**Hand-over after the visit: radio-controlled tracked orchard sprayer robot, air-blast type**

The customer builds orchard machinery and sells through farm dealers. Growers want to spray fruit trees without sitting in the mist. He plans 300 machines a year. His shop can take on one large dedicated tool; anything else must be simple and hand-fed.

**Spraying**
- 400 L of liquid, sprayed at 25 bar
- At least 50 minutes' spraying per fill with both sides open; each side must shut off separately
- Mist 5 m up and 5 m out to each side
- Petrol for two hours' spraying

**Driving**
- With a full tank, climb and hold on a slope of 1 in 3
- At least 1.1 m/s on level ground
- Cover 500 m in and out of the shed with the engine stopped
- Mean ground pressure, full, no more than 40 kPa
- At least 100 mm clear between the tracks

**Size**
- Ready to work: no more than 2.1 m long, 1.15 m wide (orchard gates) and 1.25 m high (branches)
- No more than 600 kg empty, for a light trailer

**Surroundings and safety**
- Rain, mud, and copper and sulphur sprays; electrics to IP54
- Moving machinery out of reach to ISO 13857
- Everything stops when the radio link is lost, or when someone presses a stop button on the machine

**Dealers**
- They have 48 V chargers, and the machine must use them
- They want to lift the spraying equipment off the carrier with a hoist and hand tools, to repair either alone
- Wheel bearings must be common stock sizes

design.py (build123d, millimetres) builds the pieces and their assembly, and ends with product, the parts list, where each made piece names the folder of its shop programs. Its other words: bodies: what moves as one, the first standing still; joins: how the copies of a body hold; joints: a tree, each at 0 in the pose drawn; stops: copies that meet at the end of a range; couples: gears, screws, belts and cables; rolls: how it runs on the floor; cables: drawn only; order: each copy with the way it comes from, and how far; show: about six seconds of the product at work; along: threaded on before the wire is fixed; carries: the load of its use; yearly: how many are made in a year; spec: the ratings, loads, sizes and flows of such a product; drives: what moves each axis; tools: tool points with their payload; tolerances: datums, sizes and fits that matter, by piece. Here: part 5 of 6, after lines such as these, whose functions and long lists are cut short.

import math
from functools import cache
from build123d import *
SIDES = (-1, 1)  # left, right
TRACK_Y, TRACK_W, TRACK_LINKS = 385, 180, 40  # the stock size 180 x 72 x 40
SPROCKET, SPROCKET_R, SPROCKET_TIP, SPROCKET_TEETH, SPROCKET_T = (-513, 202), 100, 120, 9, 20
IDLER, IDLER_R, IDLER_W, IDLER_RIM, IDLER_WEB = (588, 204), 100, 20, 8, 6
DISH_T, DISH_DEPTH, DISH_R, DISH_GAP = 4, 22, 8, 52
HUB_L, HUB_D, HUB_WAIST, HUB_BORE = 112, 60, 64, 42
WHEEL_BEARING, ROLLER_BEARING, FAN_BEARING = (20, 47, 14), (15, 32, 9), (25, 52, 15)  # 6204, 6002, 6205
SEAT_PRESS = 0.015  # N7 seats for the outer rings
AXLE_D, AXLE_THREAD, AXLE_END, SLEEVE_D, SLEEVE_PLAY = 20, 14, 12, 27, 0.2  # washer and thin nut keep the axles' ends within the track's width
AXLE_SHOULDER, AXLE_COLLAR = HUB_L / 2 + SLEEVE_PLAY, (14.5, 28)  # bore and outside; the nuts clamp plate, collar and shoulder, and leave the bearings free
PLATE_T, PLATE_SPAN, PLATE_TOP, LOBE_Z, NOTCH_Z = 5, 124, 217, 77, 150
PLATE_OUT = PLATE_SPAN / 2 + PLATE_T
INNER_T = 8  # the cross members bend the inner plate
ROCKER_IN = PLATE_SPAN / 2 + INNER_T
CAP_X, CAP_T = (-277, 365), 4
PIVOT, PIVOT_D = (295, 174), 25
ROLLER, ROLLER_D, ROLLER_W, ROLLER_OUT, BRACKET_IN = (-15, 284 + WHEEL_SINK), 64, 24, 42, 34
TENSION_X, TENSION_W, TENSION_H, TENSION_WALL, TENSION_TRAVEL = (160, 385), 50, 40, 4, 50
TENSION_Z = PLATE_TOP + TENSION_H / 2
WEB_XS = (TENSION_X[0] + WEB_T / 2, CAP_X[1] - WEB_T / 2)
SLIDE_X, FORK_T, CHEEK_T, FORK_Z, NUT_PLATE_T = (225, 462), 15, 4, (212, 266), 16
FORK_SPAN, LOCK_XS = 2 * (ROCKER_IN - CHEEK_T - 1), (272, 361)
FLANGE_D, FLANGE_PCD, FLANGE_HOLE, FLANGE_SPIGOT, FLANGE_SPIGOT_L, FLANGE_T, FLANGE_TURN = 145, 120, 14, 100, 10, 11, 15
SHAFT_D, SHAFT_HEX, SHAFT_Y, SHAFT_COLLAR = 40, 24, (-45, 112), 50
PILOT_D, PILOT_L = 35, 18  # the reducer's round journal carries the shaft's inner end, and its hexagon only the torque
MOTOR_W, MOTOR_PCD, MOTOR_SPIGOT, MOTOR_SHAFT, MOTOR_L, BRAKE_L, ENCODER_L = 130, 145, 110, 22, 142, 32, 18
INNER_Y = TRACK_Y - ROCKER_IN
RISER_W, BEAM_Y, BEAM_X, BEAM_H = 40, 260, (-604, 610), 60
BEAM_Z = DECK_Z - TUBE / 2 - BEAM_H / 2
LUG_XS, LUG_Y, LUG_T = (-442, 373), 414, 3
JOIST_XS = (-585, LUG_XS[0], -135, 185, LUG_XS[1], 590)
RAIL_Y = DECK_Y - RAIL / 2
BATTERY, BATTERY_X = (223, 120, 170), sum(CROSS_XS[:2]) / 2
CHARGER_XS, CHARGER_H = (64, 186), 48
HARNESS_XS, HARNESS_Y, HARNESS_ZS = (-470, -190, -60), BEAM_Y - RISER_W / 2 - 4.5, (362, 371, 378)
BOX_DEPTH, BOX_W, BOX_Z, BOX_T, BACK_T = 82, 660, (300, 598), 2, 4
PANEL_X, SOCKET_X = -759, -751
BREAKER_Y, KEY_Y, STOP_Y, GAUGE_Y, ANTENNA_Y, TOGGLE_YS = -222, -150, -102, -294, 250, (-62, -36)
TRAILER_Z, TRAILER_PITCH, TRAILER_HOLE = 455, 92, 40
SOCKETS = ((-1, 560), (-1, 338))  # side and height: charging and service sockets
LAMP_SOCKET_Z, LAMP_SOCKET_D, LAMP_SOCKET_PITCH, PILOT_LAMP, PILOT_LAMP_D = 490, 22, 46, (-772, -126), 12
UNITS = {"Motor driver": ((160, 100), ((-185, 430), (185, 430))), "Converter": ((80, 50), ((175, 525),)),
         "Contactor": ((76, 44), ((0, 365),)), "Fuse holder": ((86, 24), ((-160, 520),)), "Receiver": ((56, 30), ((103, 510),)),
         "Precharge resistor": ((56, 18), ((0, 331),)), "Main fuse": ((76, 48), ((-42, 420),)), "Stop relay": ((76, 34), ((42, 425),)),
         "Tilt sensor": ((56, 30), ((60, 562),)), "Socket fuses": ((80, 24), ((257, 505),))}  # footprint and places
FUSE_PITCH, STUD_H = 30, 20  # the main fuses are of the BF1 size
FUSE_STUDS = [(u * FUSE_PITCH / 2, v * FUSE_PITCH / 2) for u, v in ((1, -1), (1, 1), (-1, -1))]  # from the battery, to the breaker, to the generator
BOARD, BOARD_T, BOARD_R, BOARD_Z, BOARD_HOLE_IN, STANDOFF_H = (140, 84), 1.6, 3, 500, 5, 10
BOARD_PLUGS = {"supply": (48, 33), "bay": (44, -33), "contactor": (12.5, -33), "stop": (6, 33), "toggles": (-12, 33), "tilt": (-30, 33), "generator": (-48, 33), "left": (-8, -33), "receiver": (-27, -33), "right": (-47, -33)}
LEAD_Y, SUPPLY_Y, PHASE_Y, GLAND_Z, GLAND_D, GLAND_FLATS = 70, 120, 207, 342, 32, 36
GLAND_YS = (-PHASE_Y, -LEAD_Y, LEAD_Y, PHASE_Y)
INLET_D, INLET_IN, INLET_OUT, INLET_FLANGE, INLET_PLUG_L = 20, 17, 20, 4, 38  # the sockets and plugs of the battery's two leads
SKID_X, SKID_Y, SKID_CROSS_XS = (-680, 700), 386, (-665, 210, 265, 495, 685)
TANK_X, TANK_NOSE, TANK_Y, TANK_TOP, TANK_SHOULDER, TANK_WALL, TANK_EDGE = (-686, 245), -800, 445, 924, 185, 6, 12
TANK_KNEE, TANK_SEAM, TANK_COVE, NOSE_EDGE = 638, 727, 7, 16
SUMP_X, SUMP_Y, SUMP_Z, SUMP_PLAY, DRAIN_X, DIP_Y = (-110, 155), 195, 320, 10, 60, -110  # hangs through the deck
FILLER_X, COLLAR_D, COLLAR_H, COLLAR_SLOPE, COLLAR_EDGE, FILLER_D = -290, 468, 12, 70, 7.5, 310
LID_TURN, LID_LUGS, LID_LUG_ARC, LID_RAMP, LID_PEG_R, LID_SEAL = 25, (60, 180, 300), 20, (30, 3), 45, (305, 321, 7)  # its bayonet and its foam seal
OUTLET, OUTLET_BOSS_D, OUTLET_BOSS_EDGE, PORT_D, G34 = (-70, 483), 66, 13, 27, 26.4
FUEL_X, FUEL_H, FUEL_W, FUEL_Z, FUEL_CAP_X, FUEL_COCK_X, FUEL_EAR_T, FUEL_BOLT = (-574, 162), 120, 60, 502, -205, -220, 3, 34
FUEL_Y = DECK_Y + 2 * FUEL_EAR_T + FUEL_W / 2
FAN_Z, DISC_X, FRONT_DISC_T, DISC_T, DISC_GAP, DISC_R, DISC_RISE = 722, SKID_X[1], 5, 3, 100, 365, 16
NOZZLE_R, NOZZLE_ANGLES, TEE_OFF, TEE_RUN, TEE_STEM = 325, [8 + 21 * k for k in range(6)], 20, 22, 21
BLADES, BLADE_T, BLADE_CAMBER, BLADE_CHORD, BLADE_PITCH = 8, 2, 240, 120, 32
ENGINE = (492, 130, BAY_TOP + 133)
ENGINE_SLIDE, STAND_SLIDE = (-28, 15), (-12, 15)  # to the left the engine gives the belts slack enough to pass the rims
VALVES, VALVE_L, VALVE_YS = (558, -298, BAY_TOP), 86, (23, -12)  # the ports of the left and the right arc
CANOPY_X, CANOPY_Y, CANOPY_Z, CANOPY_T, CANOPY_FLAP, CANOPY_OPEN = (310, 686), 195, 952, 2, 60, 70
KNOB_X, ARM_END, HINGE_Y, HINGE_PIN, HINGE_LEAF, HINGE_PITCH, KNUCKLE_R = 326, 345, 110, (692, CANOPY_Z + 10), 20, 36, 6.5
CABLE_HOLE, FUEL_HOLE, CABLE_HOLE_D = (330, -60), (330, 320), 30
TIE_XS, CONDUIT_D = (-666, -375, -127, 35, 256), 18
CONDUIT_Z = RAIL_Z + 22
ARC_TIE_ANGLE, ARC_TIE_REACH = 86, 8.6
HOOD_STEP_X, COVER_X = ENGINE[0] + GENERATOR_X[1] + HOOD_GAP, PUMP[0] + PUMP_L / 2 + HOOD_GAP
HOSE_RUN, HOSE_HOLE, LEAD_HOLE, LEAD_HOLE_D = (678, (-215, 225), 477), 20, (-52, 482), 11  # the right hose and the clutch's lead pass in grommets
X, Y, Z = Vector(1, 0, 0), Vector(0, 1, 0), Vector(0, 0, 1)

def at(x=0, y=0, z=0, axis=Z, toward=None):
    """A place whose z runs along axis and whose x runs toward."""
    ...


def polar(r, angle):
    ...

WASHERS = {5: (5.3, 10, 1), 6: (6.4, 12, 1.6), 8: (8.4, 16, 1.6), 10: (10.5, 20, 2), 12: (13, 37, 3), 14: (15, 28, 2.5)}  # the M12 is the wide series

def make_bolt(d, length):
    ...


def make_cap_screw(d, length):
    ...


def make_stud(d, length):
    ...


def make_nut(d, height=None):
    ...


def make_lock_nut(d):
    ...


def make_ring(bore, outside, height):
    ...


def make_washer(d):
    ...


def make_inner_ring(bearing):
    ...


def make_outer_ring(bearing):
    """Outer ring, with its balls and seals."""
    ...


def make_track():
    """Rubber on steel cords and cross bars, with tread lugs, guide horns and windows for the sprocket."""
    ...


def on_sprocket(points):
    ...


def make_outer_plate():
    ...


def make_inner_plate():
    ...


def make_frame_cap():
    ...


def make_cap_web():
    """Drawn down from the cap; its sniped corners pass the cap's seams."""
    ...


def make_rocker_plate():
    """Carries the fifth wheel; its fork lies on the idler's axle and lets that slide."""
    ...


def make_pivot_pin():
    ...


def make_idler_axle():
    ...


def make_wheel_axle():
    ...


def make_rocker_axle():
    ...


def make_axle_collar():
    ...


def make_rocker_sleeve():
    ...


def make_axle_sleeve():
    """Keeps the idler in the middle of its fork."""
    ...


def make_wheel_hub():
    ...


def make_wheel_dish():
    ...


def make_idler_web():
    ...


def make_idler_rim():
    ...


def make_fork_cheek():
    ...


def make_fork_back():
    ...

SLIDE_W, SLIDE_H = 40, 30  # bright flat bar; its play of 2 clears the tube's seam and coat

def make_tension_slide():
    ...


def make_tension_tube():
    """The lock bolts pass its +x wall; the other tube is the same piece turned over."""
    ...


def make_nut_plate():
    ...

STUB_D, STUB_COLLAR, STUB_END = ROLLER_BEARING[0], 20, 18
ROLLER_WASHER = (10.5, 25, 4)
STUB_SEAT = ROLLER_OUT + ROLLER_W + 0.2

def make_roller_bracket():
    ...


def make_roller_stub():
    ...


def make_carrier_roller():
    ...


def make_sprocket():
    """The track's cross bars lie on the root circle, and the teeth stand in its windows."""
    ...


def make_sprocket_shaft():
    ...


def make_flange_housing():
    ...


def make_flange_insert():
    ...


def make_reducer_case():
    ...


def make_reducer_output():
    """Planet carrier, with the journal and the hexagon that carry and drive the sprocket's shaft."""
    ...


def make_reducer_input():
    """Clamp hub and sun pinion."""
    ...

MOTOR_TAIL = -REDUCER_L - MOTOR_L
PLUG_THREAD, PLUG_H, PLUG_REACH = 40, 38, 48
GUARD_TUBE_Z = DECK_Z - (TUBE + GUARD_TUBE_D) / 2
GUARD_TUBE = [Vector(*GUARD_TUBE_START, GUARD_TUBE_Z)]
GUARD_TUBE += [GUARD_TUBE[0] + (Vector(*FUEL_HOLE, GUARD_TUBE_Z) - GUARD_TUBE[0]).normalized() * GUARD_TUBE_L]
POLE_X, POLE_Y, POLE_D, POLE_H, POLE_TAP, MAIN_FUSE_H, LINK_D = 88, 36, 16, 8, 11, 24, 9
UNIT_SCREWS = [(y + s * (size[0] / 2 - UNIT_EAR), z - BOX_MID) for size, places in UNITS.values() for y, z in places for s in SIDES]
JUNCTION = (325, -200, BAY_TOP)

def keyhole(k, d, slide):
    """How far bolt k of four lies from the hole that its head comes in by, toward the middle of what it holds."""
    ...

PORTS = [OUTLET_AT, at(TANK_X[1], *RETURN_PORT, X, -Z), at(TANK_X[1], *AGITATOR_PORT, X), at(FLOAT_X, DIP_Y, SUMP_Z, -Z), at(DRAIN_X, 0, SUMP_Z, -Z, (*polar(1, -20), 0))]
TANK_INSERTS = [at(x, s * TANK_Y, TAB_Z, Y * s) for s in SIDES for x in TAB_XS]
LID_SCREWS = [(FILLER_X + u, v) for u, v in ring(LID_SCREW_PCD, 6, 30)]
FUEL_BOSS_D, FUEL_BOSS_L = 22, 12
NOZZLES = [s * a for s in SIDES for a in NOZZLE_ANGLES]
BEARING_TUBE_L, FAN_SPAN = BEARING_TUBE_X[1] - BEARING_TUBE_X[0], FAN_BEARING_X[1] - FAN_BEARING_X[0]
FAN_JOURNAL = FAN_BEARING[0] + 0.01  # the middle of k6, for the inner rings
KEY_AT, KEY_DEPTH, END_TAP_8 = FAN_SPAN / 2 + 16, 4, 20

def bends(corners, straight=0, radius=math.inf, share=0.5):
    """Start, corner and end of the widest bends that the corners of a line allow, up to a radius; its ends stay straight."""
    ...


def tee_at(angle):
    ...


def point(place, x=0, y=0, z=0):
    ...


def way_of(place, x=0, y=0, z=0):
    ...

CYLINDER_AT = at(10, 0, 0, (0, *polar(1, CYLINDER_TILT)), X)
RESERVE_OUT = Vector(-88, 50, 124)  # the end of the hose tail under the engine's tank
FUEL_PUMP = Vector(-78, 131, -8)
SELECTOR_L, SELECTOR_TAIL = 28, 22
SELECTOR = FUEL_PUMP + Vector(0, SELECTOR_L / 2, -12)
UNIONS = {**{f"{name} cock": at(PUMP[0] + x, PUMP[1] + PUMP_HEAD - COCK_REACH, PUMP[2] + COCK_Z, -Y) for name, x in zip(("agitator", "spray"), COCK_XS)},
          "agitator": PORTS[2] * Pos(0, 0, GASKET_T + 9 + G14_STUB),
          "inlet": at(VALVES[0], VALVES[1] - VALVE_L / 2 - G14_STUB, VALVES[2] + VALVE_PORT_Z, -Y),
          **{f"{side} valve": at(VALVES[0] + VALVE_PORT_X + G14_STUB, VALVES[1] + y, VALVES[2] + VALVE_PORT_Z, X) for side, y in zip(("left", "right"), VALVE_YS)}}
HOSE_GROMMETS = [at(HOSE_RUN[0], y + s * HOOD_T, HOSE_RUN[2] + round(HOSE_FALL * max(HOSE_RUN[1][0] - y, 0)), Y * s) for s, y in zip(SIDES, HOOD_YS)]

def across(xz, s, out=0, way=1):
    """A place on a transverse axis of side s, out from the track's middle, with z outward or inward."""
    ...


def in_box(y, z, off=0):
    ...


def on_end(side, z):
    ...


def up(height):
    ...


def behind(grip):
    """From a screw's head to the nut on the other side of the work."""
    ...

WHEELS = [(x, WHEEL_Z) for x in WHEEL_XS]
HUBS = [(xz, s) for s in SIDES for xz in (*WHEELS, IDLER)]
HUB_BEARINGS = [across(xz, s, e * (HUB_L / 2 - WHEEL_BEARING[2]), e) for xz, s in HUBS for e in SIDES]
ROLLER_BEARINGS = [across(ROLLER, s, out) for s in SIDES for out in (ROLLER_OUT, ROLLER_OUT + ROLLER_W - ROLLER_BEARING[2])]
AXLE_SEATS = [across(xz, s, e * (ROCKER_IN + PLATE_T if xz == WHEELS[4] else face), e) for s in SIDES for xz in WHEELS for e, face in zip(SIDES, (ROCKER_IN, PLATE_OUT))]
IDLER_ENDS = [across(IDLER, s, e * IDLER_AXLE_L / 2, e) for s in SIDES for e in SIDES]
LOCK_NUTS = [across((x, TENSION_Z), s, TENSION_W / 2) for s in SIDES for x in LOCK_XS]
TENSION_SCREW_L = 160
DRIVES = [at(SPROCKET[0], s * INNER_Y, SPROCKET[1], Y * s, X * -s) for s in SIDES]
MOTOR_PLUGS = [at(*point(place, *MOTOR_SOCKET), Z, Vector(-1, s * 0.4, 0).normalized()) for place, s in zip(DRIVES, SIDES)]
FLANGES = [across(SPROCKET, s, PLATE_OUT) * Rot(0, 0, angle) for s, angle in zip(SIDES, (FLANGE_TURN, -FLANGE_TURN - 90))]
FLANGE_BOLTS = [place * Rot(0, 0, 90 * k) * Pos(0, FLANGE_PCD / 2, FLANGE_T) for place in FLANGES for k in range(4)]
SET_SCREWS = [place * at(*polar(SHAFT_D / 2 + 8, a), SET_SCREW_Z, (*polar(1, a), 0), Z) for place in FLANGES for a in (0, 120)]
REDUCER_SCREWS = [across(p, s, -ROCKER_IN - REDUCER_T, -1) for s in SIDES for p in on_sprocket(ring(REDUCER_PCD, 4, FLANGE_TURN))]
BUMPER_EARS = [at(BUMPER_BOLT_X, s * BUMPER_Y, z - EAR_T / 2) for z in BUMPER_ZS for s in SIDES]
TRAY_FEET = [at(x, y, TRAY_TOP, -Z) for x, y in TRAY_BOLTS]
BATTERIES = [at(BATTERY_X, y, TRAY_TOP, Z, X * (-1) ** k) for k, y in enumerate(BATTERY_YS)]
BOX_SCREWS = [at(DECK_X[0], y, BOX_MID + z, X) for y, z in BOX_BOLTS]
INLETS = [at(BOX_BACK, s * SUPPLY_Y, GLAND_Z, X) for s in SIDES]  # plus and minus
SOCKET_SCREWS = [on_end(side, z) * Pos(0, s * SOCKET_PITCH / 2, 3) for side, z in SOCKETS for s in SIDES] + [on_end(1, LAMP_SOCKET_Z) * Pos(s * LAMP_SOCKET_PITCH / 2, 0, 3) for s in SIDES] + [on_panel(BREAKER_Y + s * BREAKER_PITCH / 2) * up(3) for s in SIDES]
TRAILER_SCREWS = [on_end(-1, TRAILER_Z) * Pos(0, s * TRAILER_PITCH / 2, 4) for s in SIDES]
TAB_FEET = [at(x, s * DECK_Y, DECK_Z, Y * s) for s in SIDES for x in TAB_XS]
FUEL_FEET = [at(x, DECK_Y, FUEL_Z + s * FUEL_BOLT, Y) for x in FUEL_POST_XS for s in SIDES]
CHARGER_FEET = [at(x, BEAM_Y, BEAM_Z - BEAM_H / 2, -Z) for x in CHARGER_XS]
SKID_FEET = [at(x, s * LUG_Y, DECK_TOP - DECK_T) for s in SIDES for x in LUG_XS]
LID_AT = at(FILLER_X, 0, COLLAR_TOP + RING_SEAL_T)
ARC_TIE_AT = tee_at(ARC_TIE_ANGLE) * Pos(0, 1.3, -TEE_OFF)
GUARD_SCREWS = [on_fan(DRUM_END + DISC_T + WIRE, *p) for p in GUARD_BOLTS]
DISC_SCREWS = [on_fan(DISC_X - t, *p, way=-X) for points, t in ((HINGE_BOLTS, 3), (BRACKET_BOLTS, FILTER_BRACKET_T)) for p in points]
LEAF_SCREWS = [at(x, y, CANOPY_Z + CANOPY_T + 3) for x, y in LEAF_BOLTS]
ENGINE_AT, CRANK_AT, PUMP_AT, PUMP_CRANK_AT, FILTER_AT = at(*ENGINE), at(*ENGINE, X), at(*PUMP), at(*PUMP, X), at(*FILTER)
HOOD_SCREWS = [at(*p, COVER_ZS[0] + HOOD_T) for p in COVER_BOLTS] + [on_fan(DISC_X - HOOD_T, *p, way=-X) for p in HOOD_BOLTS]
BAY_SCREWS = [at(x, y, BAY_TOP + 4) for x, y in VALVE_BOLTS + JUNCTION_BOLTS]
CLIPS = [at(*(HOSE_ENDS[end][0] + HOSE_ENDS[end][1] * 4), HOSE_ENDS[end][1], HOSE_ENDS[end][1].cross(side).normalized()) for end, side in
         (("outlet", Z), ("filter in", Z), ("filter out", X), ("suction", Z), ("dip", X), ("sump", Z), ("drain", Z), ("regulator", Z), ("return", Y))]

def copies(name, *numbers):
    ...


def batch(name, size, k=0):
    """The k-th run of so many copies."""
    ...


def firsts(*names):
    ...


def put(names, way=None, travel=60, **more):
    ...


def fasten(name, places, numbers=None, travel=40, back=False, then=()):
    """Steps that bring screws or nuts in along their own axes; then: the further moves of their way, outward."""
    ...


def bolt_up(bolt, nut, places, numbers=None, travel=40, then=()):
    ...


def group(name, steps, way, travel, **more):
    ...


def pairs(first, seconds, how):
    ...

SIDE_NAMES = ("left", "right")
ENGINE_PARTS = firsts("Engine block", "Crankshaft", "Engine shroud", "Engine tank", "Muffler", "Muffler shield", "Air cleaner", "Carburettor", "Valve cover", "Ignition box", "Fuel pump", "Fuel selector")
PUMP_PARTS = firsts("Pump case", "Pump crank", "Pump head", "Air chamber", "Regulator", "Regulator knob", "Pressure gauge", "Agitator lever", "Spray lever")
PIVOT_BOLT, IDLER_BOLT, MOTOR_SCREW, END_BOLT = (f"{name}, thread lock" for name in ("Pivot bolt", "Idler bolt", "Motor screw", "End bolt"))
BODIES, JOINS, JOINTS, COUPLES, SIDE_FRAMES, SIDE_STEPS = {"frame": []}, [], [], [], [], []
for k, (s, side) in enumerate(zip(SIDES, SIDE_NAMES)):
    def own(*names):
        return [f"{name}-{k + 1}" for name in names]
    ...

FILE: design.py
COUPLES += [{"follows": "fan", "drive": "crank", "between": firsts("Clutch pulley", "Engine pulley"), "belt": "Fan belt-1"},
            {"follows": "pump", "drive": "crank", "between": firsts("Pump pulley", "Engine pulley"), "belt": "Pump belt-1"}]

# All welds are MIG fillets and butts. Deck sheet, bay plate, air cone and the belts' hood are stitch welded; box and fuel tank are welded tight. The impeller is balanced after welding.
for k in range(2):
    risers, beam, rail, deck_side, skid_side = batch("Riser", 3, k), f"Beam-{k + 1}", f"Side rail-{k + 1}", f"Deck side-{k + 1}", f"Skid side-{k + 1}"
    posts = batch("Rail post", 2, k) + batch("Fuel post", 2 * k)
    JOINS += [[a, b, "weld"] for a, b in zip(risers, batch("Cross member", 3))] + pairs(beam, risers + batch("Joist", len(JOIST_XS)), "weld") + pairs(deck_side, batch("Joist", len(JOIST_XS)) + batch("Deck end", 2) + ["Deck sheet-1", rail, *posts], "weld")
    JOINS += pairs(rail, posts + [f"Rail ear-{k + 1}"], "weld") + [[f"Deck end-{k + 1}", "Deck sheet-1", "weld"]]
    JOINS += pairs(f"Bumper bar-{k + 1}", batch("Bumper post", 2) + batch("Bumper ear", 2, k), "weld") + pairs(skid_side, batch("Skid cross", len(SKID_CROSS_XS)) + batch("Skid lug", 2, k) + batch("Bolt keeper", 4) + ["Bay plate-1"], "weld")
    JOINS += pairs(deck_side, batch("Rivet nut", 2, k), "crimp") + pairs(f"Fuel post-{k + 1}", batch("Rivet nut", 2, k + 2), "crimp")
    JOINS += pairs(f"Cross member-{k + 1}", batch("Rivet nut", 2, k + 5), "crimp") + pairs(f"Joist-{JOIST_XS.index(LUG_XS[k]) + 1}", copies("Rivet nut", 15 + k, 17 + k), "crimp")
    JOINS += [[rail, f"Rail plug-{k + 1}", "press"], ["Nose hoop-1", f"Hoop plug-{k + 1}", "press"], *pairs(beam, copies("Beam plug", k + 1, k + 3), "press"),
              *pairs(skid_side, copies("Skid plug", k + 1, k + 3), "press"), ["Canopy arm-1", f"Skid plug-{k + 5}", "press"]]
    JOINS += [[f"Cross member-{k + 1}", f"Pack strip-{k + 1}", "glue"], *pairs(f"Battery-{3 * k + 1}", batch("Battery spacer", 4, k), "glue")]
    tees = [f"Nozzle elbow-{k + 1}", *batch("Nozzle tee", 5, k)]
    JOINS += [[hose_copy, tee, "crimp"] for i, hose_copy in enumerate(batch("Ring hose", 5, k)) for tee in tees[i:i + 2]] + pairs(("Left hose-1", "Right hose-1")[k], [tees[-1], f"Hose tail-{k + 5}"], "crimp")
JOINS += (pairs("Deck end-1", ["Nose hoop-1", *copies("Bumper ear", 5, 6)], "weld") + pairs("Beam-2", copies("Rivet nut", 9, 10), "crimp") + [["Canopy arm-1", "Rivet nut-19", "crimp"]]
          + pairs("Deck sheet-1", batch("Joist", len(JOIST_XS)), "weld") + pairs("Bay plate-1", copies("Skid cross", 3, 4, 5), "weld") + pairs("Nose hoop-1", batch("Hoop sleeve", 4), "weld")
          + pairs("Fuel guard-1", ["Deck side-2", "Joist-4"], "weld") + pairs("Rail stay-1", ["Deck side-2", "Tank rail-1"], "weld") + [["Deck side-2", "Tank rail-1", "weld"], ["Canopy arm-1", "Lifting eye-1", "weld"]] + [["Beam-1", "Drain bracket-1", "weld"]]
          + [[f"Battery-{(k + 1) // 2 + 1}", f"Pole boot-{k + 1}", "press"] for k in range(6)]
          + pairs("Fuel tank-1", batch("Fuel end", 2) + firsts("Filler neck", "Fuel boss"), "weld") + pairs("Canopy post-1", firsts("Bay plate", "Canopy arm"), "weld")
          + pairs("Front disc-1", ["Skid cross-5", *firsts("Air cone", "Bearing tube", "Floor vane"), *batch("Guide vane", 6)], "weld") + pairs("Rear disc-1", firsts("Drum", "Floor vane") + batch("Guide vane", 6), "weld")
          + [[*firsts(a, b), "weld"] for a, b in (("Box back", "Box body"), ("Nose hoop", "Nose plate"), ("Drum", "Drum lip"), ("Drum lip", "Drum rim"), ("Drum", "Throat guard"), ("Nose hoop", "Box foot"), ("Air cone", "Bearing tube"), ("Impeller boss", "Impeller web"), ("Impeller web", "Impeller rim"))] + pairs("Impeller rim-1", batch("Fan blade", BLADES), "weld")
          + pairs("Fan shaft-1", batch("Fan bearing inner", 2), "press") + [["Bearing tube-1", "Circlip-1", "snap"]] + pairs("Tank-1", batch("Tank insert", 4), "overmould")
          + pairs("Bay plate-1", batch("Bay grommet", 2), "snap") + pairs("Deck sheet-1", batch("Deck grommet", 2), "snap") + [["Trailer socket-1", "Trailer plug-1", "press"], *([f"Battery socket-{k}", f"Battery plug-{k}", "press"] for k in (1, 2)), ["Box body-1", "Box seal-1", "glue"], ["Lid ring-1", "Basket strainer-1", "rests"]]
          + pairs("Hood front-1", firsts("Hood band", "Shaft cover"), "weld") + pairs("Hood band-1", batch("Hose grommet", 2), "snap") + pairs("Belt apron-1", batch("Apron nut", 2), "press") + [["Belt apron-1", "Apron grommet-1", "snap"]]
          + pairs("Side rail-1", batch("Cable tie", len(TIE_XS)), "tie") + [["Ring hose-9", "Arc tie-1", "tie"]] + pairs("Beam-2", batch("Harness tie", len(HARNESS_XS)), "tie") + pairs("Agitator hose-1", copies("Hose tail", 1, 3), "crimp") + pairs("Valve hose-1", copies("Hose tail", 2, 4), "crimp"))
for hose_copy, fitting, clip in (("Tank hose", "Outlet elbow", "Large clip-1"), ("Tank hose", "Filter head", "Large clip-2"), ("Suction hose", "Filter head", "Large clip-3"),
                                 ("Suction hose", "Pump head", "Large clip-4"), ("Dip hose", "Outlet elbow", "Large clip-5"), ("Drain hose", "Drain elbow", "Large clip-6"), ("Drain hose", "Drain cock", "Large clip-7"),
                                 ("Return hose", "Pump head", "Small clip-1"), ("Return hose", "Return elbow", "Small clip-2")):
    JOINS += [[*firsts(hose_copy, fitting), "press"], [clip, f"{hose_copy}-1", "clamp"]]

# Piece, diameter, places and band of the bearing seats: tight where the ring turns under its load, a push fit where it stands
BEARING_FITS = [*((name, bearing[1] - SEAT_PRESS, [s * (length - bearing[2]) / 2 for s in SIDES], "JS7") for name, bearing, length in (("Wheel hub", WHEEL_BEARING, HUB_L), ("Carrier roller", ROLLER_BEARING, ROLLER_W))),
                *((name, AXLE_D, [0], "h6") for name in ("Wheel axle", "Rocker axle", "Idler axle")), ("Roller stub", STUB_D, [ROLLER_OUT + ROLLER_W / 2], "h6"),
                *((name, d, [s * (FAN_SPAN - FAN_BEARING[2]) / 2 for s in SIDES], size) for name, d, size in (("Bearing tube", FAN_BEARING[1], "H7"), ("Fan shaft", FAN_JOURNAL, "js6"))),
                ("Sprocket shaft", SHAFT_D, [PLATE_OUT + FLANGE_T], "h7"), ("Sprocket shaft", PILOT_D, [SHAFT_Y[0] + PILOT_L / 2], "H7")]
TOLERANCES = {name: {"features": [{"at": [d / 2, 0, z], "size": size} for piece, d, zs, size in BEARING_FITS if piece == name for z in zs]} for name, *_ in BEARING_FITS}


def laid(*names):
    return [put(name, in_place="threaded") for name in names]


def unions(*names):
    """Each tail is swaged on its hose at the bench, and the hose bends as it is laid in."""
    return [put([f"{part}-{list(UNIONS).index(name) + 1}" for part in ("Hose tail", "Union nut", "Union seal")], way_of(UNIONS[name], z=1), 12) for name in names]


def arc(k):
    """Six fittings and their hoses are swaged on the bench, and go on the disc as one."""
    s, steps = SIDES[k], [put(f"Nozzle elbow-{k + 1}")]
    ways = [way_of(tee_at(s * a), s) for a in NOZZLE_ANGLES]
    for i in range(5):
        steps += [put(f"Ring hose-{5 * k + i + 1}", ways[i], 12), put(f"Nozzle tee-{5 * k + i + 1}", ways[i + 1], 12)]
    return group(f"{SIDE_NAMES[k]} arc", steps, None, 0, path=[[-TEE_STEM - 0.5, 0, 0], [0, 400 * s, 0]])


def by_keyhole(name, d, slide):
    return [put(f"{name}-{k + 1}", path=[[0, keyhole(k, d, slide), 0], [0, 0, 30]]) for k in range(4)]


CARRIER = [put("Cross member-2"), *group("left track frame", SIDE_FRAMES[0], -Y, 60), put(copies("Cross member", 1, 3), Z, 200), *group("right track frame", SIDE_FRAMES[1], Y, 60),
           put(batch("Riser", 6), Z), put(batch("Beam", 2), Z), put(batch("Joist", len(JOIST_XS)), Z), *(put(f"Deck side-{k + 1}", Y * s) for k, s in enumerate(SIDES)), *(put(f"Deck end-{k + 1}", X * s) for k, s in enumerate(SIDES)),
           put("Fuel guard-1", -Z, 30), put("Rail stay-1", Y, 30), put("Tank rail-1", Y), put("Drain bracket-1", Y, 30), put("Deck sheet-1", Z), put(batch("Rail post", 4) + batch("Fuel post", 2), Z), put(batch("Side rail", 2), Z), put(batch("Rail ear", 2) + copies("Bumper ear", 5, 6), -X),
           *group("nose", [put("Nose hoop-1"), put(batch("Hoop sleeve", 4), -X, 30), put("Nose plate-1", X, 30), put("Box foot-1", -X, 30)], -X, 60)]
# The pack is built on its tray and jacked in from below. It comes out the same way, with the tank in place: tracks on ramps of 200, three plugs, four bolts.
BATTERY_PACK = [put("Battery tray-1"), *(step for k, side in enumerate(SIDE_NAMES) for step in group(f"{side} block", [put(f"Battery-{3 * k + 1}"), put(batch("Battery spacer", 4, k), Z, 180)], Z, 60)),
                put(copies("Battery", 2, 3), Z, 180), put("Battery pad-1", Z), put("Battery clamp-1", Z), put(batch("Tie rod", 2), Z, 220), put(copies("Tie rod nut", 1, 2), -Z, 25), put(copies("Tie rod nut", 3, 4), Z, 25),
                put(firsts("Pole fuse", "Battery sensor"), Z), put(batch("Pole boot", 6), Z)]
BOX = [put("Box back-1"), put("Box body-1", -X, 100), put(batch("Cable gland", len(GLAND_YS)), X, 30), put(batch("Gland nut", len(GLAND_YS)), -X, 100),
       put(batch("Battery socket", 2), X, 30), put(batch("Large panel nut", 2, 1), -X, 100),
       put([copy for name, (_, places) in UNITS.items() for copy in batch(name, len(places))], -X, 100), put(batch("Unit screw, nylon patch", len(UNIT_SCREWS)), -X, 100),
       put(batch("Standoff", 4), -X, 100), put("Control board-1", -X, 100), put(batch("Board screw, thread lock", 4), -X, 100),
       put(firsts("Charging socket", "Service socket", "Trailer socket"), -Y), put("Lamp socket-1", Y), put("Breaker-1", Z),
       *bolt_up("Socket screw", "Socket nut", SOCKET_SCREWS, [2], then=(Z * -30, X * -100)), *bolt_up("Socket screw", "Socket nut", SOCKET_SCREWS, [3], then=(Z * 30, X * -100)),
       *bolt_up("Socket screw", "Socket nut", SOCKET_SCREWS, (1, 4, 5, 6, 7, 8)),
       *bolt_up("Trailer bolt", "Trailer nut", TRAILER_SCREWS), put(firsts("Key switch", "Stop button", "Battery gauge", "Antenna", "Pilot lamp"), Z), put("Lamp nut-1", -Z, 42),
       put(batch("Large panel nut", 2) + firsts("Small panel nut", "Stop nut"), -Z, 42), put(batch("Toggle switch", 2), path=[[0, 0, -40], [-100, 0, 0]]), put(batch("Toggle nut", 2), Z, 25)]
FAN_HOUSING = [put("Front disc-1"), put("Bearing tube-1", X, 60), put("Air cone-1", X, 150), put(batch("Guide vane", 6) + ["Floor vane-1"], X), put("Rear disc-1", X), put("Drum-1", X),
               put("Throat guard-1", X, 200), put("Drum lip-1", X), put("Drum rim-1", X)]
IMPELLER = [put("Impeller boss-1"), put("Impeller web-1", X), put("Impeller rim-1", X, 100), put(batch("Fan blade", BLADES), X, 100)]
ENGINE_SET = [put(ENGINE_PARTS), put("Generator rotor-1", X, 100), put("Generator stator-1", X, 100), put(batch("Generator screw, thread lock", 4), X), put("Engine pulley-1", X, 80), put("End washer-3", X, 25), put(f"{END_BOLT}-3", X)]
PUMP_SET = [put(PUMP_PARTS), put("Pump pulley-1", X), put("Pulley screw, thread lock-1", Z, 20), put("Pump stand-1", -Z), put(batch("Pump bolt, thread lock", 4), -Z)]
APRON = [put("Belt apron-1"), put(batch("Apron nut", 2), -Z, 20), put("Apron grommet-1", X, 20)]

HOOD = [put("Hood band-1"), put("Hood front-1", -X, 20), put("Shaft cover-1", -X, 20)]
SKID = [put("Skid side-1"), put(batch("Skid cross", len(SKID_CROSS_XS)), Y), put("Skid side-2", Y), put(batch("Skid lug", 4), Z), put(batch("Bolt keeper", 4), Z), put("Bay plate-1", Z), put("Canopy post-1", Z), put("Canopy arm-1", Z), put("Lifting eye-1", Z, 30), *group("fan housing", FAN_HOUSING, X, 80),
        put("Rivet nut-19", Z, 25), put(copies("Skid plug", 1, 2, 5), -X, 20), put(copies("Skid plug", 3, 4, 6), X, 320), put(batch("Bay grommet", 2), Z, 20), put(["Fan bearing inner-1", "Fan bearing outer-1"], -X, 30), put("Circlip-1", -X, 20), put("Fan shaft-1", X, 220), put(["Fan bearing inner-2", "Fan bearing outer-2"], X), put("Key-1", path=[[0, KEY_DEPTH + 1, 0], [-40, 0, 0]]), put("Key-2", Y, 15),
        put(firsts("Clutch coil", "Clutch pulley"), -X, 80), put(batch("Coil screw, thread lock", 3), -X), put("End washer-1", -X, 20), put(f"{END_BOLT}-1", -X), *group("impeller", IMPELLER, X, 200), put("End washer-2", X, 150), put(f"{END_BOLT}-2", X, 150),
        *by_keyhole("Engine bolt", 10, ENGINE_SLIDE), *group("engine", ENGINE_SET, None, 0, path=[[0, 0, 38], [0, 420, 0]]), *group("apron", APRON, None, 0, path=[[60, 0, 0], [0, -640, 0]]),
        *(put(copies(name, k + 1, k + 3), path=[[0, 0, 17], [0, 250 * s, 0]]) for name in ("Engine washer", "Engine nut") for k, s in enumerate(SIDES)),
        *arc(0), *arc(1), *(put(f"Tee nut-{k + 1}", path=[[20, 0, 0], list(way_of(tee_at(a), y=100))]) for k, a in enumerate(NOZZLES)),
        *group("filter", [put(firsts("Filter head", "Filter bowl", "Filter screen")), put("Filter bracket-1", Y), put(batch("Filter bolt", 2), Y)], -X, 60), *bolt_up("Disc bolt", "Disc nut", DISC_SCREWS, (5, 6), then=[Y * -150]),
        *(put([f"{part}-{k + 1}" for part in ("Nozzle", "Nozzle nut", "Nozzle seal", "Nozzle cap")], X, 15) for k in range(12)),
        *by_keyhole("Stand bolt", 8, STAND_SLIDE), *group("pump", PUMP_SET, None, 0, path=[[0, 0, 22], [0, -350, 0]]), put(batch("Stand washer", 4), Z, 20), put(batch("Stand nut", 4), Z, 20),
        *(put(belt, in_place="wound") for belt in ("Pump belt-1", *batch("Fan belt", 2))),
        put("Section valves-1", -Y, 250), put("Junction box-1", -Y, 250), *fasten("Bay screw, nylon patch", BAY_SCREWS, travel=20),
        *unions("left valve", "right valve", "inlet", "spray cock"), *laid(*firsts("Left hose", "Right hose", "Valve hose")),
        *group("belt hood", HOOD, None, 0, path=[[0, 0, 150], [-2.5, 16, 0], [0, 0, 62], [-26.5, 0, 0], [0, 0, 430]]), *fasten("Hood bolt, nylon patch", HOOD_SCREWS, travel=20), *fasten("Hose grommet", HOSE_GROMMETS, travel=5),
        put("Post plate-1", Y, 20), put(batch("Post screw", 4), Y, 20),
        *group("canopy", [put("Canopy-1"), *(put([f"Moving leaf-{k}", f"Fixed leaf-{k}"], Z) for k in (1, 2)), *bolt_up("Leaf bolt", "Leaf nut", LEAF_SCREWS)], -X, 30), put("Canopy knob-1", Z, 30),
        *bolt_up("Disc bolt", "Disc nut", DISC_SCREWS, (1, 2, 3, 4)),
        put("Fan guard-1", X), *bolt_up("Guard bolt", "Guard nut", GUARD_SCREWS)]


def port_fitting(k, name, back=80, rise=0):
    """Its back nut comes in through the filler."""
    off = way_of(PORTS[k], z=-back)
    path = [off, *[Z * rise] * bool(rise), Vector(FILLER_X, 0, TANK_SEAM) - PORTS[k].position - off, Z * 300]
    return [*fasten("Port gasket", PORTS, [k + 1]), put(f"{name}-1", -off, 100), put(f"Port nut-{k + 1}", path=[list(move) for move in path])]


TANK = [put("Tank-1"), *fasten("Tank insert", TANK_INSERTS), *port_fitting(1, "Return elbow"), *port_fitting(2, "Agitator"), *port_fitting(3, "Float switch"), *port_fitting(4, "Drain elbow")]
LID_NUT_WAYS = [[[0, 0, -30], [FILLER_X - x, -y, 0], [0, 0, 200]] for x, y in LID_SCREWS]
TANK_FITTINGS = [*port_fitting(0, "Outlet elbow", 42, 50), put("Large clip-5", path=[[0, 30, 0], [0, 0, 200], [FILLER_X - OUTLET[0], TANK_Y - 60, 0], [0, 0, 400]]), *laid("Dip hose-1"),
                 put("Lid gasket-1", Z), put("Lid ring-1", Z), put(batch("Lid screw", 6), Z), *(put(f"{name}-{k + 1}", path=way) for name in ("Lid washer", "Lid nut") for k, way in enumerate(LID_NUT_WAYS)),
                 put("Basket strainer-1", Z, 220), put(firsts("Lid", "Lid seal", "Lid arm"), Z, turn={"at": list(LID_AT.position), "axis": list(Z), "angle": LID_TURN})]
FUEL = [put("Fuel tank-1"), *(put(f"Fuel end-{k + 1}", X * s) for k, s in enumerate(SIDES)), put("Filler neck-1", Z), put("Fuel boss-1", -Z), *group("fuel tap", [put("Fuel cock-1"), put("Cock nut-1", Z, 25), put("Cock seal-1", Z, 25)], -Z, 60), put("Fuel cap-1", Z)]
RIVET_NUTS = [*TAB_FEET, *FUEL_FEET, *CHARGER_FEET, *TRAY_FEET, *SKID_FEET, at(KNOB_X, 0, CANOPY_Z)]
ORDER = [*CARRIER, *fasten("Rivet nut", RIVET_NUTS, range(1, len(RIVET_NUTS)), 25), put(batch("Deck grommet", 2), Z, 20),
         put(batch("Hoop plug", 2), -Z, 20), put(batch("Rail plug", 2) + batch("Beam plug", 2), -X, 20), put(batch("Beam plug", 2, 1), X, 20), *SIDE_STEPS, put("Generator controller-1", -Z), put(batch("Controller bolt, thread lock", 2), -Z),
         put("Pack strip-1", X, 20), put("Pack strip-2", -X, 20), *group("battery pack", BATTERY_PACK, -Z, 220), put(batch("Tray bolt, thread lock", 4), -Z),
         *group("box", BOX, -X, 150), *bolt_up("Box bolt", "Box nut", BOX_SCREWS), put(batch("Battery plug", 2), X, 25),
         put("Box seal-1", -X), put("Box lid-1", -X), put(batch("Front screw", 2), -Z), put(batch("Front screw", 2, 1), Z, 20),
         put(batch("Skid stud, thread lock", 4), Z), *group("skid", SKID, Z, 300), put(batch("Skid washer", 4), Z), put(batch("Skid nut", 4), Z), *group("tank", TANK, Z, 600), *TANK_FITTINGS,
         *(put(batch("Tank tab", 2, k), Y * s) for k, s in enumerate(SIDES)), *fasten("Tab sleeve", TANK_INSERTS), *fasten("Tab washer", TANK_INSERTS), *fasten("Tab bolt, thread lock", TANK_INSERTS + TAB_FEET), *group("fuel tank", FUEL, None, 0, path=[[0, 10, 0], [0, 0, 40], [0, 80, 0]]), put(batch("Fuel bolt, thread lock", 4), Y),
         put("Drain cock-1", X, 60), put("Port nut-6", -X, 50), *fasten("Large clip", CLIPS, (1, 2, 3, 4, 6, 7), 25), *fasten("Small clip", CLIPS[7:], travel=25),
         *unions("agitator cock", "agitator"), *laid(*firsts("Agitator hose", "Return hose", "Tank hose", "Suction hose", "Drain hose")), put("Trailer plug-1", -Y),
         *group("bumper", [put("Bumper bar-1"), put(batch("Bumper post", 2), Z), put("Bumper bar-2", Z), put(batch("Bumper ear", 4), X)], -X, 200), *bolt_up("Bumper bolt", "Bumper nut", BUMPER_EARS),
         put(batch("Cable tie", len(TIE_XS)) + batch("Harness tie", len(HARNESS_XS)) + ["Arc tie-1"], in_place="tied"), put(batch("Track", 2), in_place="wound")]



def cable(d, colour, *corners, bend=8):
    """Through its corners, with bends of up to so many diameters."""
    points, through = [Vector(p) for p in corners], []
    stations = [(points[0], points[1] - points[0]), *(end for a, p, b in bends(points, 0, bend * d) for end in ((a, p - a), (b, b - p))), (points[-1], points[-1] - points[-2])]
    for p, way in stations:
        if not through or (p - Vector(through[-1][1])).length > 2:
            through.append(["frame", list(p), list(way.normalized())])
    return {"d": d, "finish": f"{colour} rubber", "through": through}


def terminal(name, u, v, height, k=0):
    """A point on a unit in the box."""
    return point(in_box(*UNITS[name][1][k]), u, v, height)


def stud(k, n):
    """On driver k, from the middle of the box outward: plus, minus and the three phases."""
    return terminal("Motor driver", SIDES[k] * 22 * (2 - n), -39, 22, k)


def driver(k, v):
    """A socket on the inner end of driver k, and the corner before it."""
    return [terminal("Motor driver", SIDES[k] * u, v, 18, k) for u in (68, 90)]


def relay(u, v, lead=16):
    """A terminal on a side of the stop relay's socket, and the corner before it."""
    side = Vector(math.copysign(lead, u), 0) if abs(u) == 26 else Vector(0, math.copysign(lead, v))
    return [terminal("Stop relay", u, v, 18), terminal("Stop relay", u + side.X, v + side.Y, 18)]


def pole(k, end):
    return point(BATTERIES[k], end * POLE_X, POLE_Y, BATTERY[2] + POLE_H)


LINKS = [(pole(k, 1), pole(k + 1, -1)) for k in range(3)]


def plug(name):
    """The top of a plug on the board, and the corner in front of it."""
    return [point(in_box(0, BOARD_Z, STANDOFF_H), *BOARD_PLUGS[name], height) for height in (BOARD_T + 7, 42)]


def under(y, depth):
    """The terminal of a part on the panel, and the corner below it."""
    return [Vector(PANEL_X, y, BOX_Z[1] - depth), Vector(PANEL_X, y, BOX_Z[1] - depth - 24)]


def gland(y, dz=0, inside=-762, outside=-655):
    """The corners on both sides of a gland, from the inside out."""
    return [(inside, y, GLAND_Z + dz), (outside, y, GLAND_Z + dz)]


def along_beam(k, z, start):
    """Lead k of three that are tied to the right beam, to its terminal on the generator controller."""
    return [(start, HARNESS_Y, HARNESS_ZS[k]), (-10 + 10 * k, HARNESS_Y, HARNESS_ZS[k]), (30 + 9 * k, 225, z), (CHARGER_X, 225, z)]


FUSED_KEY, FUSED_CHARGE, FUSE_IN = (terminal("Fuse holder", k * 22, 0, 32) for k in (-1, 0, 1))
FUSED_LAMP, FUSED_SERVICE, SOCKETS_IN = (terminal("Socket fuses", k * 22, 0, 32) for k in (-1, 0, 1))
PACK_IN, FUSED_MAIN, FUSED_GENERATOR = (terminal("Main fuse", *p, STUD_H) for p in FUSE_STUDS)
(PLUS_IN, MINUS_IN), (PLUS_PLUG, MINUS_PLUG) = ([point(place, z=z) for place in INLETS] for z in (-BACK_T - STUD_H, INLET_PLUG_L))
COIL, MAIN_OUT, MAIN_IN = terminal("Contactor", 0, 21, 30), *(terminal("Contactor", s * 10, 0, 58) for s in SIDES)
BREAKER_IN, BREAKER_OUT = (Vector(PANEL_X - 9, BREAKER_Y - s * 12, BOX_Z[1] - 42) for s in SIDES)
SOCKET_ENDS = [point(on_end(*where), z=-16) for where in (*SOCKETS, (1, LAMP_SOCKET_Z))]
CHARGER_X, CHARGER_Z = CHARGER_XS[0] + 14, BEAM_Z - BEAM_H / 2 - CHARGER_H / 2
COCK_OUT = Vector(FUEL_COCK_X + 24, FUEL_Y, FUEL_Z - FUEL_H / 2 - FUEL_BOSS_L - 17)
GUARD_WAY = (GUARD_TUBE[1] - GUARD_TUBE[0]).normalized()
FLOAT_LEAD = (CABLE_HOLE[0] - 9.8, CABLE_HOLE[1])  # beside the generator's cable


def at_junction(x, y, z):
    return Vector(JUNCTION) + Vector(x, y, z)


def at_engine(x, y, z):
    return Vector(ENGINE) + Vector(x, y, z)


CABLES = [
    *(cable(LINK_D, "black", a + Z * LINK_D / 2, b + Z * LINK_D / 2) for a, b in LINKS),
    cable(9, "red", PLUS_PLUG, PLUS_PLUG + X * 30, (-400, -154, 352), pole(0, -1) + Vector(-13, 0, 16)),
    cable(9, "red", PLUS_IN, PACK_IN),
    cable(9, "red", BREAKER_IN, (-768, -205, 520), (-777, -130, 495), (-776, -76, 440), FUSED_MAIN),
    cable(9, "red", BREAKER_OUT, BREAKER_OUT - Z * 45, (-789, -170, 490), (-789, -70, 420), MAIN_IN),
    cable(9, "red", MAIN_OUT, (-786, 10, 412), (-760, -70, 392), stud(0, 0)),
    cable(9, "red", MAIN_OUT, (-788, 0, 392), (-782, 70, 392), stud(1, 0)),
    cable(9, "black", MINUS_PLUG, MINUS_PLUG + X * 30, (-400, 150, 352), pole(3, 1) + Vector(-13, 0, 16)),
    cable(9, "black", MINUS_IN, stud(1, 1)),
    cable(9, "black", stud(1, 1), (-788, 170, 355), (-788, 110, 316), (-788, -110, 316), (-788, -170, 355), stud(0, 1)),
    cable(9, "red", FUSED_GENERATOR, *gland(-LEAD_Y, 6, -778, -655), (-600, 100, 362), *along_beam(0, 300, -525), bend=3.2),
    cable(9, "black", stud(1, 1), (-762, 130, 372), *gland(LEAD_Y + 3.5, 5.5, -764, -668), (-628, 105, 372), *along_beam(1, 314, -540), bend=3.2),
    cable(3, "grey", pole(3, 1) + Vector(0, -15, MAIN_FUSE_H), (-331, 139, 385), (-290, 215, 386), (-10, 215, 380), (40, 212, 328), (CHARGER_X, 212, 328)),
    cable(3, "red", MAIN_IN, (-772, -30, 385), (-744, -4, 392), *relay(20, -17)[::-1]),
    cable(3, "red", *relay(8, -17), terminal("Precharge resistor", -36, 0, 12), terminal("Precharge resistor", -16, 0, 9)),
    cable(3, "red", terminal("Precharge resistor", 16, 0, 9), terminal("Precharge resistor", 34, 0, 12), terminal("Contactor", 20, -30, 64), MAIN_OUT),
    cable(3, "grey", *plug("supply"), (-780, -85, 535), (*PILOT_LAMP, 555), (*PILOT_LAMP, BOX_Z[1] - 20)),
    cable(5, "grey", *plug("generator"), (-754, 68, 470), (-754, 68, 400), *gland(LEAD_Y - 5.5, 5.5, -752, -672), (-645, 95, 384), *along_beam(2, 328, -555), bend=4),
    cable(15, "black", at_engine(116, -100, 0), (608, -35, ENGINE[2]), (590, -40, 505), (*CABLE_HOLE, 520), (*CABLE_HOLE, 340), (CABLE_HOLE[0], 218, CHARGER_Z), (CHARGER_XS[1] - 14, 218, CHARGER_Z), bend=4),
    cable(4, "red", SOCKET_ENDS[0] + Z * 5, (SOCKET_X, -275, 560), (-742, -250, 540), (-744, -185, 540), FUSED_CHARGE),
    cable(4, "black", SOCKET_ENDS[0] - Z * 5, (SOCKET_X, -290, 555), (-778, -280, 440), (-776, -180, 392), stud(0, 1)),
    cable(5, "red", BREAKER_OUT + X * 16, (PANEL_X + 7, -234, FUSE_IN.Z), FUSE_IN),
    cable(3, "red", FUSED_KEY, *under(KEY_Y, 32)[::-1]),
    cable(3, "red", *under(KEY_Y + 5, 32), (-785, -100, 548), (-785, 170, 560), terminal("Converter", 15, 25, 12) + Z * 20, terminal("Converter", 15, 25, 12)),
    cable(4, "grey", *under(KEY_Y - 5, 32), (-740, -190, 548), (-740, -260, 548), *under(GAUGE_Y, 24)[::-1]),
    cable(3, "black", terminal("Converter", 10, -25, 12), (-731, 165, 486), (-775, 165, 488), (-775, 163, 395), stud(1, 1), bend=4),
    cable(6, "grey", *plug("supply"), (-748, 20, 552), (-745, 110, 545), terminal("Converter", 28, 18, 14)),
    cable(6, "grey", terminal("Converter", -28, 18, 14), (-734, 235, 555), (-786, 235, 555), SOCKETS_IN - X * 34, SOCKETS_IN),
    cable(4, "grey", FUSED_LAMP, FUSED_LAMP - X * 34, (-786, 285, 450), (SOCKET_X, 285, 450), (SOCKET_X, 285, LAMP_SOCKET_Z), SOCKET_ENDS[2]),
    cable(4, "grey", FUSED_SERVICE, FUSED_SERVICE - X * 24, (-770, 280, 560), (-731, 270, 582), (-731, -280, 582), (-740, -285, 380), (SOCKET_X, -285, 338), SOCKET_ENDS[1]),
    cable(4, "grey", *plug("stop"), (-770, -60, 525), *under(STOP_Y + 5, 40)[::-1]),
    cable(5, "grey", plug("bay")[0], (-764, -58, 478), (-762, -100, 505), *under(STOP_Y - 5, 40)[::-1]),
    *(cable(3, "grey", *plug("toggles"), *under(y, 14)[::-1]) for y in TOGGLE_YS),
    cable(4, "grey", *plug("contactor"), COIL + Z * 30 - X * 5, COIL),
    cable(3, "grey", plug("contactor")[0], (-756, -12, 460), (-750, -6, 438), *relay(26, 10)[::-1]),
    cable(5, "grey", *plug("receiver"), (-775, 95, 500), terminal("Receiver", 0, 0, 17)),
    cable(4, "grey", *plug("tilt"), (-765, 60, 570), terminal("Tilt sensor", 0, 4, 14)),
    cable(3, "black", terminal("Receiver", 0, 15, 10), (-730, 103, 565), (-752, 140, 572), (-752, 200, 572), *under(ANTENNA_Y, 13)[::-1]),
    cable(9, "grey", *plug("bay")[:1], (-775, -48, 470), (-752, -120, 493), (-752, -255, 495), (SOCKET_X, -272, TRAILER_Z), point(on_end(-1, TRAILER_Z), z=-18)),
    cable(CONDUIT_D, "black", point(on_end(-1, TRAILER_Z), z=72), (-760, -470, TRAILER_Z), (-778, -RAIL_Y, CONDUIT_Z), (325, -RAIL_Y, CONDUIT_Z), at_junction(0, -10, 118), at_junction(0, -10, 48), bend=3.5),
    cable(4, "black", at_junction(15, 38, 20), (340, -110, 484), (400, -72, 474), (COVER_X, *LEAD_HOLE), (650, *LEAD_HOLE), (694, -20, 500), (694, 0, FAN_Z - 90), (692, 0, FAN_Z - 56.5)),
    *(cable(5, "black", at_junction(30, -28 + 10 * k, 30), (385, -228 + 10 * k, 497), (410, VALVES[1] + y, 522), (VALVES[0] - 15, VALVES[1] + y, 522)) for k, y in enumerate(VALVE_YS[::-1])),
    cable(6, "black", at_junction(-18, 38, 20), (305, -120, 484), (290, -60, 478), (290, 300, 478), at_engine(-205, 170, -54)),
    cable(4, "black", at_engine(-75, 232, 122), (425, 395, 722), (478, 412, 720), (530, 428, 672), (617, 405, 645), point(ARC_TIE_AT, 85, ARC_TIE_REACH + 18), point(ARC_TIE_AT, 5, ARC_TIE_REACH - 0.3),
          point(ARC_TIE_AT, -12, ARC_TIE_REACH + 1.5), (695, 326, 806), (695, 240, 790), (695, 266, 467), (594, 266, 467), (594, -62, 467), (362, -76, 468), at_junction(22, 38, 10)),  # throttle servo
    cable(4, "grey", *driver(0, -10), (-726, -88, 451), (-726, 0, 451), *relay(12, 17, 14)[::-1]),  # brake outputs
    cable(4, "grey", driver(1, -10)[0], relay(-26, -5)[0]),
    cable(4, "black", point(PORTS[3], z=11), point(PORTS[3], z=30), (SUMP_X[1] + 20, DIP_Y, SUMP_Z - 6), (*FLOAT_LEAD, 385), (*FLOAT_LEAD, 500), at_junction(0, 38, 36)),
    cable(8, "black", COCK_OUT, COCK_OUT + X * 50, GUARD_TUBE[0] - GUARD_WAY * 50, (*FUEL_HOLE, GUARD_TUBE_Z), (*FUEL_HOLE, 500), at_engine(*SELECTOR - Z * 55), at_engine(*SELECTOR - Z * SELECTOR_TAIL), bend=4),  # fuel line
    cable(8, "black", at_engine(*RESERVE_OUT), at_engine(*RESERVE_OUT + Y * 55), at_engine(-133, 140, 60), at_engine(*SELECTOR - X * 55), at_engine(*SELECTOR - X * SELECTOR_TAIL), bend=4),  # from the reserve
    cable(8, "black", at_engine(*FUEL_PUMP + Z * 12), at_engine(*FUEL_PUMP + Vector(0, 40, 12)), (345, 292, 624), (345, 348, 627), at_engine(-108, 218, 30)),  # on to the carburettor
    cable(10, "black", point(ENGINE_AT * CYLINDER_AT, -20, -44, 268), at_engine(-26, 243, 143), at_engine(-106, 230, 143), bend=3),  # breather hose
]
for k, (s, side) in enumerate(zip(SIDES, SIDE_NAMES)):
    motor_y, brake_out = INNER_Y + MOTOR_TAIL, ([*relay(26, -8), (-758, -10, 404), (-744, -48, 350)], [*relay(-12, -17), (-740, 41, 354)])[k]
    CABLES += [cable(6, colour, stud(k, n + 2), *gland(s * (PHASE_Y + 6.5 * (n - 1)), 0, -762, -662), point(MOTOR_PLUGS[k], 90, s * 6.5 * (1 - n), PLUG_H), point(MOTOR_PLUGS[k], PLUG_REACH, s * 6.5 * (1 - n), PLUG_H))
               for n, colour in enumerate(("yellow", "green", "blue"))]
    for start, dy, y, r in ((brake_out, -3, motor_y - 5, 56), ([*driver(k, -20), (-752, s * 96, 350)], 3, motor_y - BRAKE_L - ENCODER_L / 2, 30)):  # brake and encoder
        CABLES += [cable(4, "grey", *start, *gland(s * (LEAD_Y + dy), -5.5 + dy * 0.7, -758), *((x, s * y, z) for x, z in on_sprocket([polar(115, 115), polar(r, 115)])), bend=4)]
    CABLES += [cable(5, "grey", *plug(side)[:1], plug(side)[1] - X * 4, (-760, s * 86, 453), *driver(k, 15)[::-1])]

if __name__ == "__main__":
    assembly = Compound(children=[
        *[at(0, s * TRACK_Y, 0) * make_track() for s in SIDES],  # Track
        *[at(0, s * (TRACK_Y + PLATE_OUT - PLATE_T / 2), 0) * make_outer_plate() for s in SIDES],  # Outer plate
        *[at(0, s * (INNER_Y + INNER_T / 2), 0) * make_inner_plate() for s in SIDES],  # Inner plate
        *[at(sum(CAP_X) / 2, s * TRACK_Y, PLATE_TOP) * make_frame_cap() for s in SIDES],  # Frame cap
        *[at(x, s * TRACK_Y, PLATE_TOP - CAP_T, X) * make_cap_web() for s in SIDES for x in WEB_XS],  # Cap web
        *[at(0, s * (TRACK_Y + e * (ROCKER_IN + PLATE_T / 2)), 0) * make_rocker_plate() for s in SIDES for e in SIDES],  # Rocker plate
        *[across(PIVOT, s) * make_pivot_pin() for s in SIDES],  # Pivot pin
        *[across(PIVOT, s, PLATE_OUT) * make_washer(12) for s in SIDES],  # Pivot washer
        *[across(PIVOT, s, e * (ROCKER_IN + PLATE_T), e) * make_bolt(12, 30) for s in SIDES for e in SIDES],  # Pivot bolt, thread lock
        *[across(xz, s) * make_wheel_hub() for xz, s in HUBS],  # Wheel hub
        *[across(xz, s, e * DISH_GAP / 2, e) * make_wheel_dish() for s in SIDES for xz in WHEELS for e in SIDES],  # Wheel dish
        *[place * make_inner_ring(WHEEL_BEARING) for place in HUB_BEARINGS],  # Wheel bearing inner
        *[place * make_outer_ring(WHEEL_BEARING) for place in HUB_BEARINGS],  # Wheel bearing outer
        *[across(xz, s) * make_wheel_axle() for s in SIDES for xz in WHEELS[:4]],  # Wheel axle
        *[across(WHEELS[4], s) * make_rocker_axle() for s in SIDES],  # Rocker axle
        *[across(xz, s, e * AXLE_SHOULDER, e) * make_axle_collar() for s in SIDES for xz in WHEELS[:4] for e in SIDES],  # Axle collar
        *[across(IDLER, s, e * HUB_L / 2, e) * make_axle_sleeve() for s in SIDES for e in SIDES],  # Axle sleeve
        *[across(WHEELS[4], s, e * AXLE_SHOULDER, e) * make_rocker_sleeve() for s in SIDES for e in SIDES],  # Rocker sleeve
        *[place * make_washer(AXLE_THREAD) for place in AXLE_SEATS],  # Axle washer
        *[place * up(WASHERS[AXLE_THREAD][2]) * make_nut(AXLE_THREAD, 7) for place in AXLE_SEATS],  # Axle nut, thread lock
        *[across(IDLER, s) * make_idler_web() for s in SIDES],  # Idler web
        *[across(IDLER, s, -IDLER_W / 2) * make_idler_rim() for s in SIDES],  # Idler rim
        *[across(IDLER, s) * make_idler_axle() for s in SIDES],  # Idler axle
        *[place * make_washer(12) for place in IDLER_ENDS],  # Idler washer
        *[place * up(WASHERS[12][2]) * make_bolt(12, 25) for place in IDLER_ENDS],  # Idler bolt, thread lock
        *[at(0, s * (TRACK_Y + e * (FORK_SPAN + CHEEK_T) / 2), 0) * make_fork_cheek() for s in SIDES for e in SIDES],  # Fork cheek
        *[at(SLIDE_X[1], s * TRACK_Y, sum(FORK_Z) / 2, X) * make_fork_back() for s in SIDES],  # Fork back
        *[at(SLIDE_X[0], s * TRACK_Y, TENSION_Z, X) * make_tension_slide() for s in SIDES],  # Tension slide

        *[at(sum(TENSION_X) / 2, s * TRACK_Y, TENSION_Z, X, Y * s) * make_tension_tube() for s in SIDES],  # Tension tube
        *[at(TENSION_X[0], s * TRACK_Y, TENSION_Z, -X) * make_nut_plate() for s in SIDES],  # Nut plate
        *[at(SLIDE_X[0] - TENSION_SCREW_L, s * TRACK_Y, TENSION_Z, -X) * make_bolt(16, TENSION_SCREW_L) for s in SIDES],  # Tension screw
        *[at(TENSION_X[0] - NUT_PLATE_T, s * TRACK_Y, TENSION_Z, -X) * make_nut(16, 8) for s in SIDES],  # Tension nut
        *[place * make_nut(12) for place in LOCK_NUTS],  # Weld nut
        *[place * up(20 - (TENSION_W - SLIDE_W) / 2) * make_bolt(12, 20) for place in LOCK_NUTS],  # Lock bolt, thread lock
        *[at(ROLLER[0], s * TRACK_Y, PLATE_TOP, Z, X * s) * make_roller_bracket() for s in SIDES],  # Roller bracket
        *[across(ROLLER, s) * make_roller_stub() for s in SIDES],  # Roller stub
        *[across(ROLLER, s, ROLLER_OUT + ROLLER_W / 2) * make_carrier_roller() for s in SIDES],  # Carrier roller
        *[place * make_inner_ring(ROLLER_BEARING) for place in ROLLER_BEARINGS],  # Roller bearing inner
        *[place * make_outer_ring(ROLLER_BEARING) for place in ROLLER_BEARINGS],  # Roller bearing outer
        *[across(ROLLER, s, STUB_SEAT) * make_ring(*ROLLER_WASHER) for s in SIDES],  # Roller washer
        *[across(ROLLER, s, STUB_SEAT + ROLLER_WASHER[2]) * make_lock_nut(10) for s in SIDES],  # Roller nut
        *[across(SPROCKET, s) * make_sprocket() for s in SIDES],  # Sprocket
        *[across(SPROCKET, s) * make_sprocket_shaft() for s in SIDES],  # Sprocket shaft
        *[place * make_flange_housing() for place in FLANGES],  # Flange housing
        *[place * make_flange_insert() for place in FLANGES],  # Flange insert
        *[place * make_stud(8, 8) for place in SET_SCREWS],  # Set screw, thread lock
        *[place * make_washer(10) for place in FLANGE_BOLTS],  # Flange washer
        *[place * behind(FLANGE_T + PLATE_T) * make_bolt(10, 35) for place in FLANGE_BOLTS],  # Flange bolt
        *[place * up(WASHERS[10][2]) * make_lock_nut(10) for place in FLANGE_BOLTS],  # Flange nut
        *[place * make_reducer_case() for place in DRIVES],  # Reducer case
        *[place * make_reducer_output() for place in DRIVES],  # Reducer output
        *[place * make_reducer_input() for place in DRIVES],  # Reducer input
        *[place * make_cap_screw(10, 30) for place in REDUCER_SCREWS],  # Reducer screw, thread lock
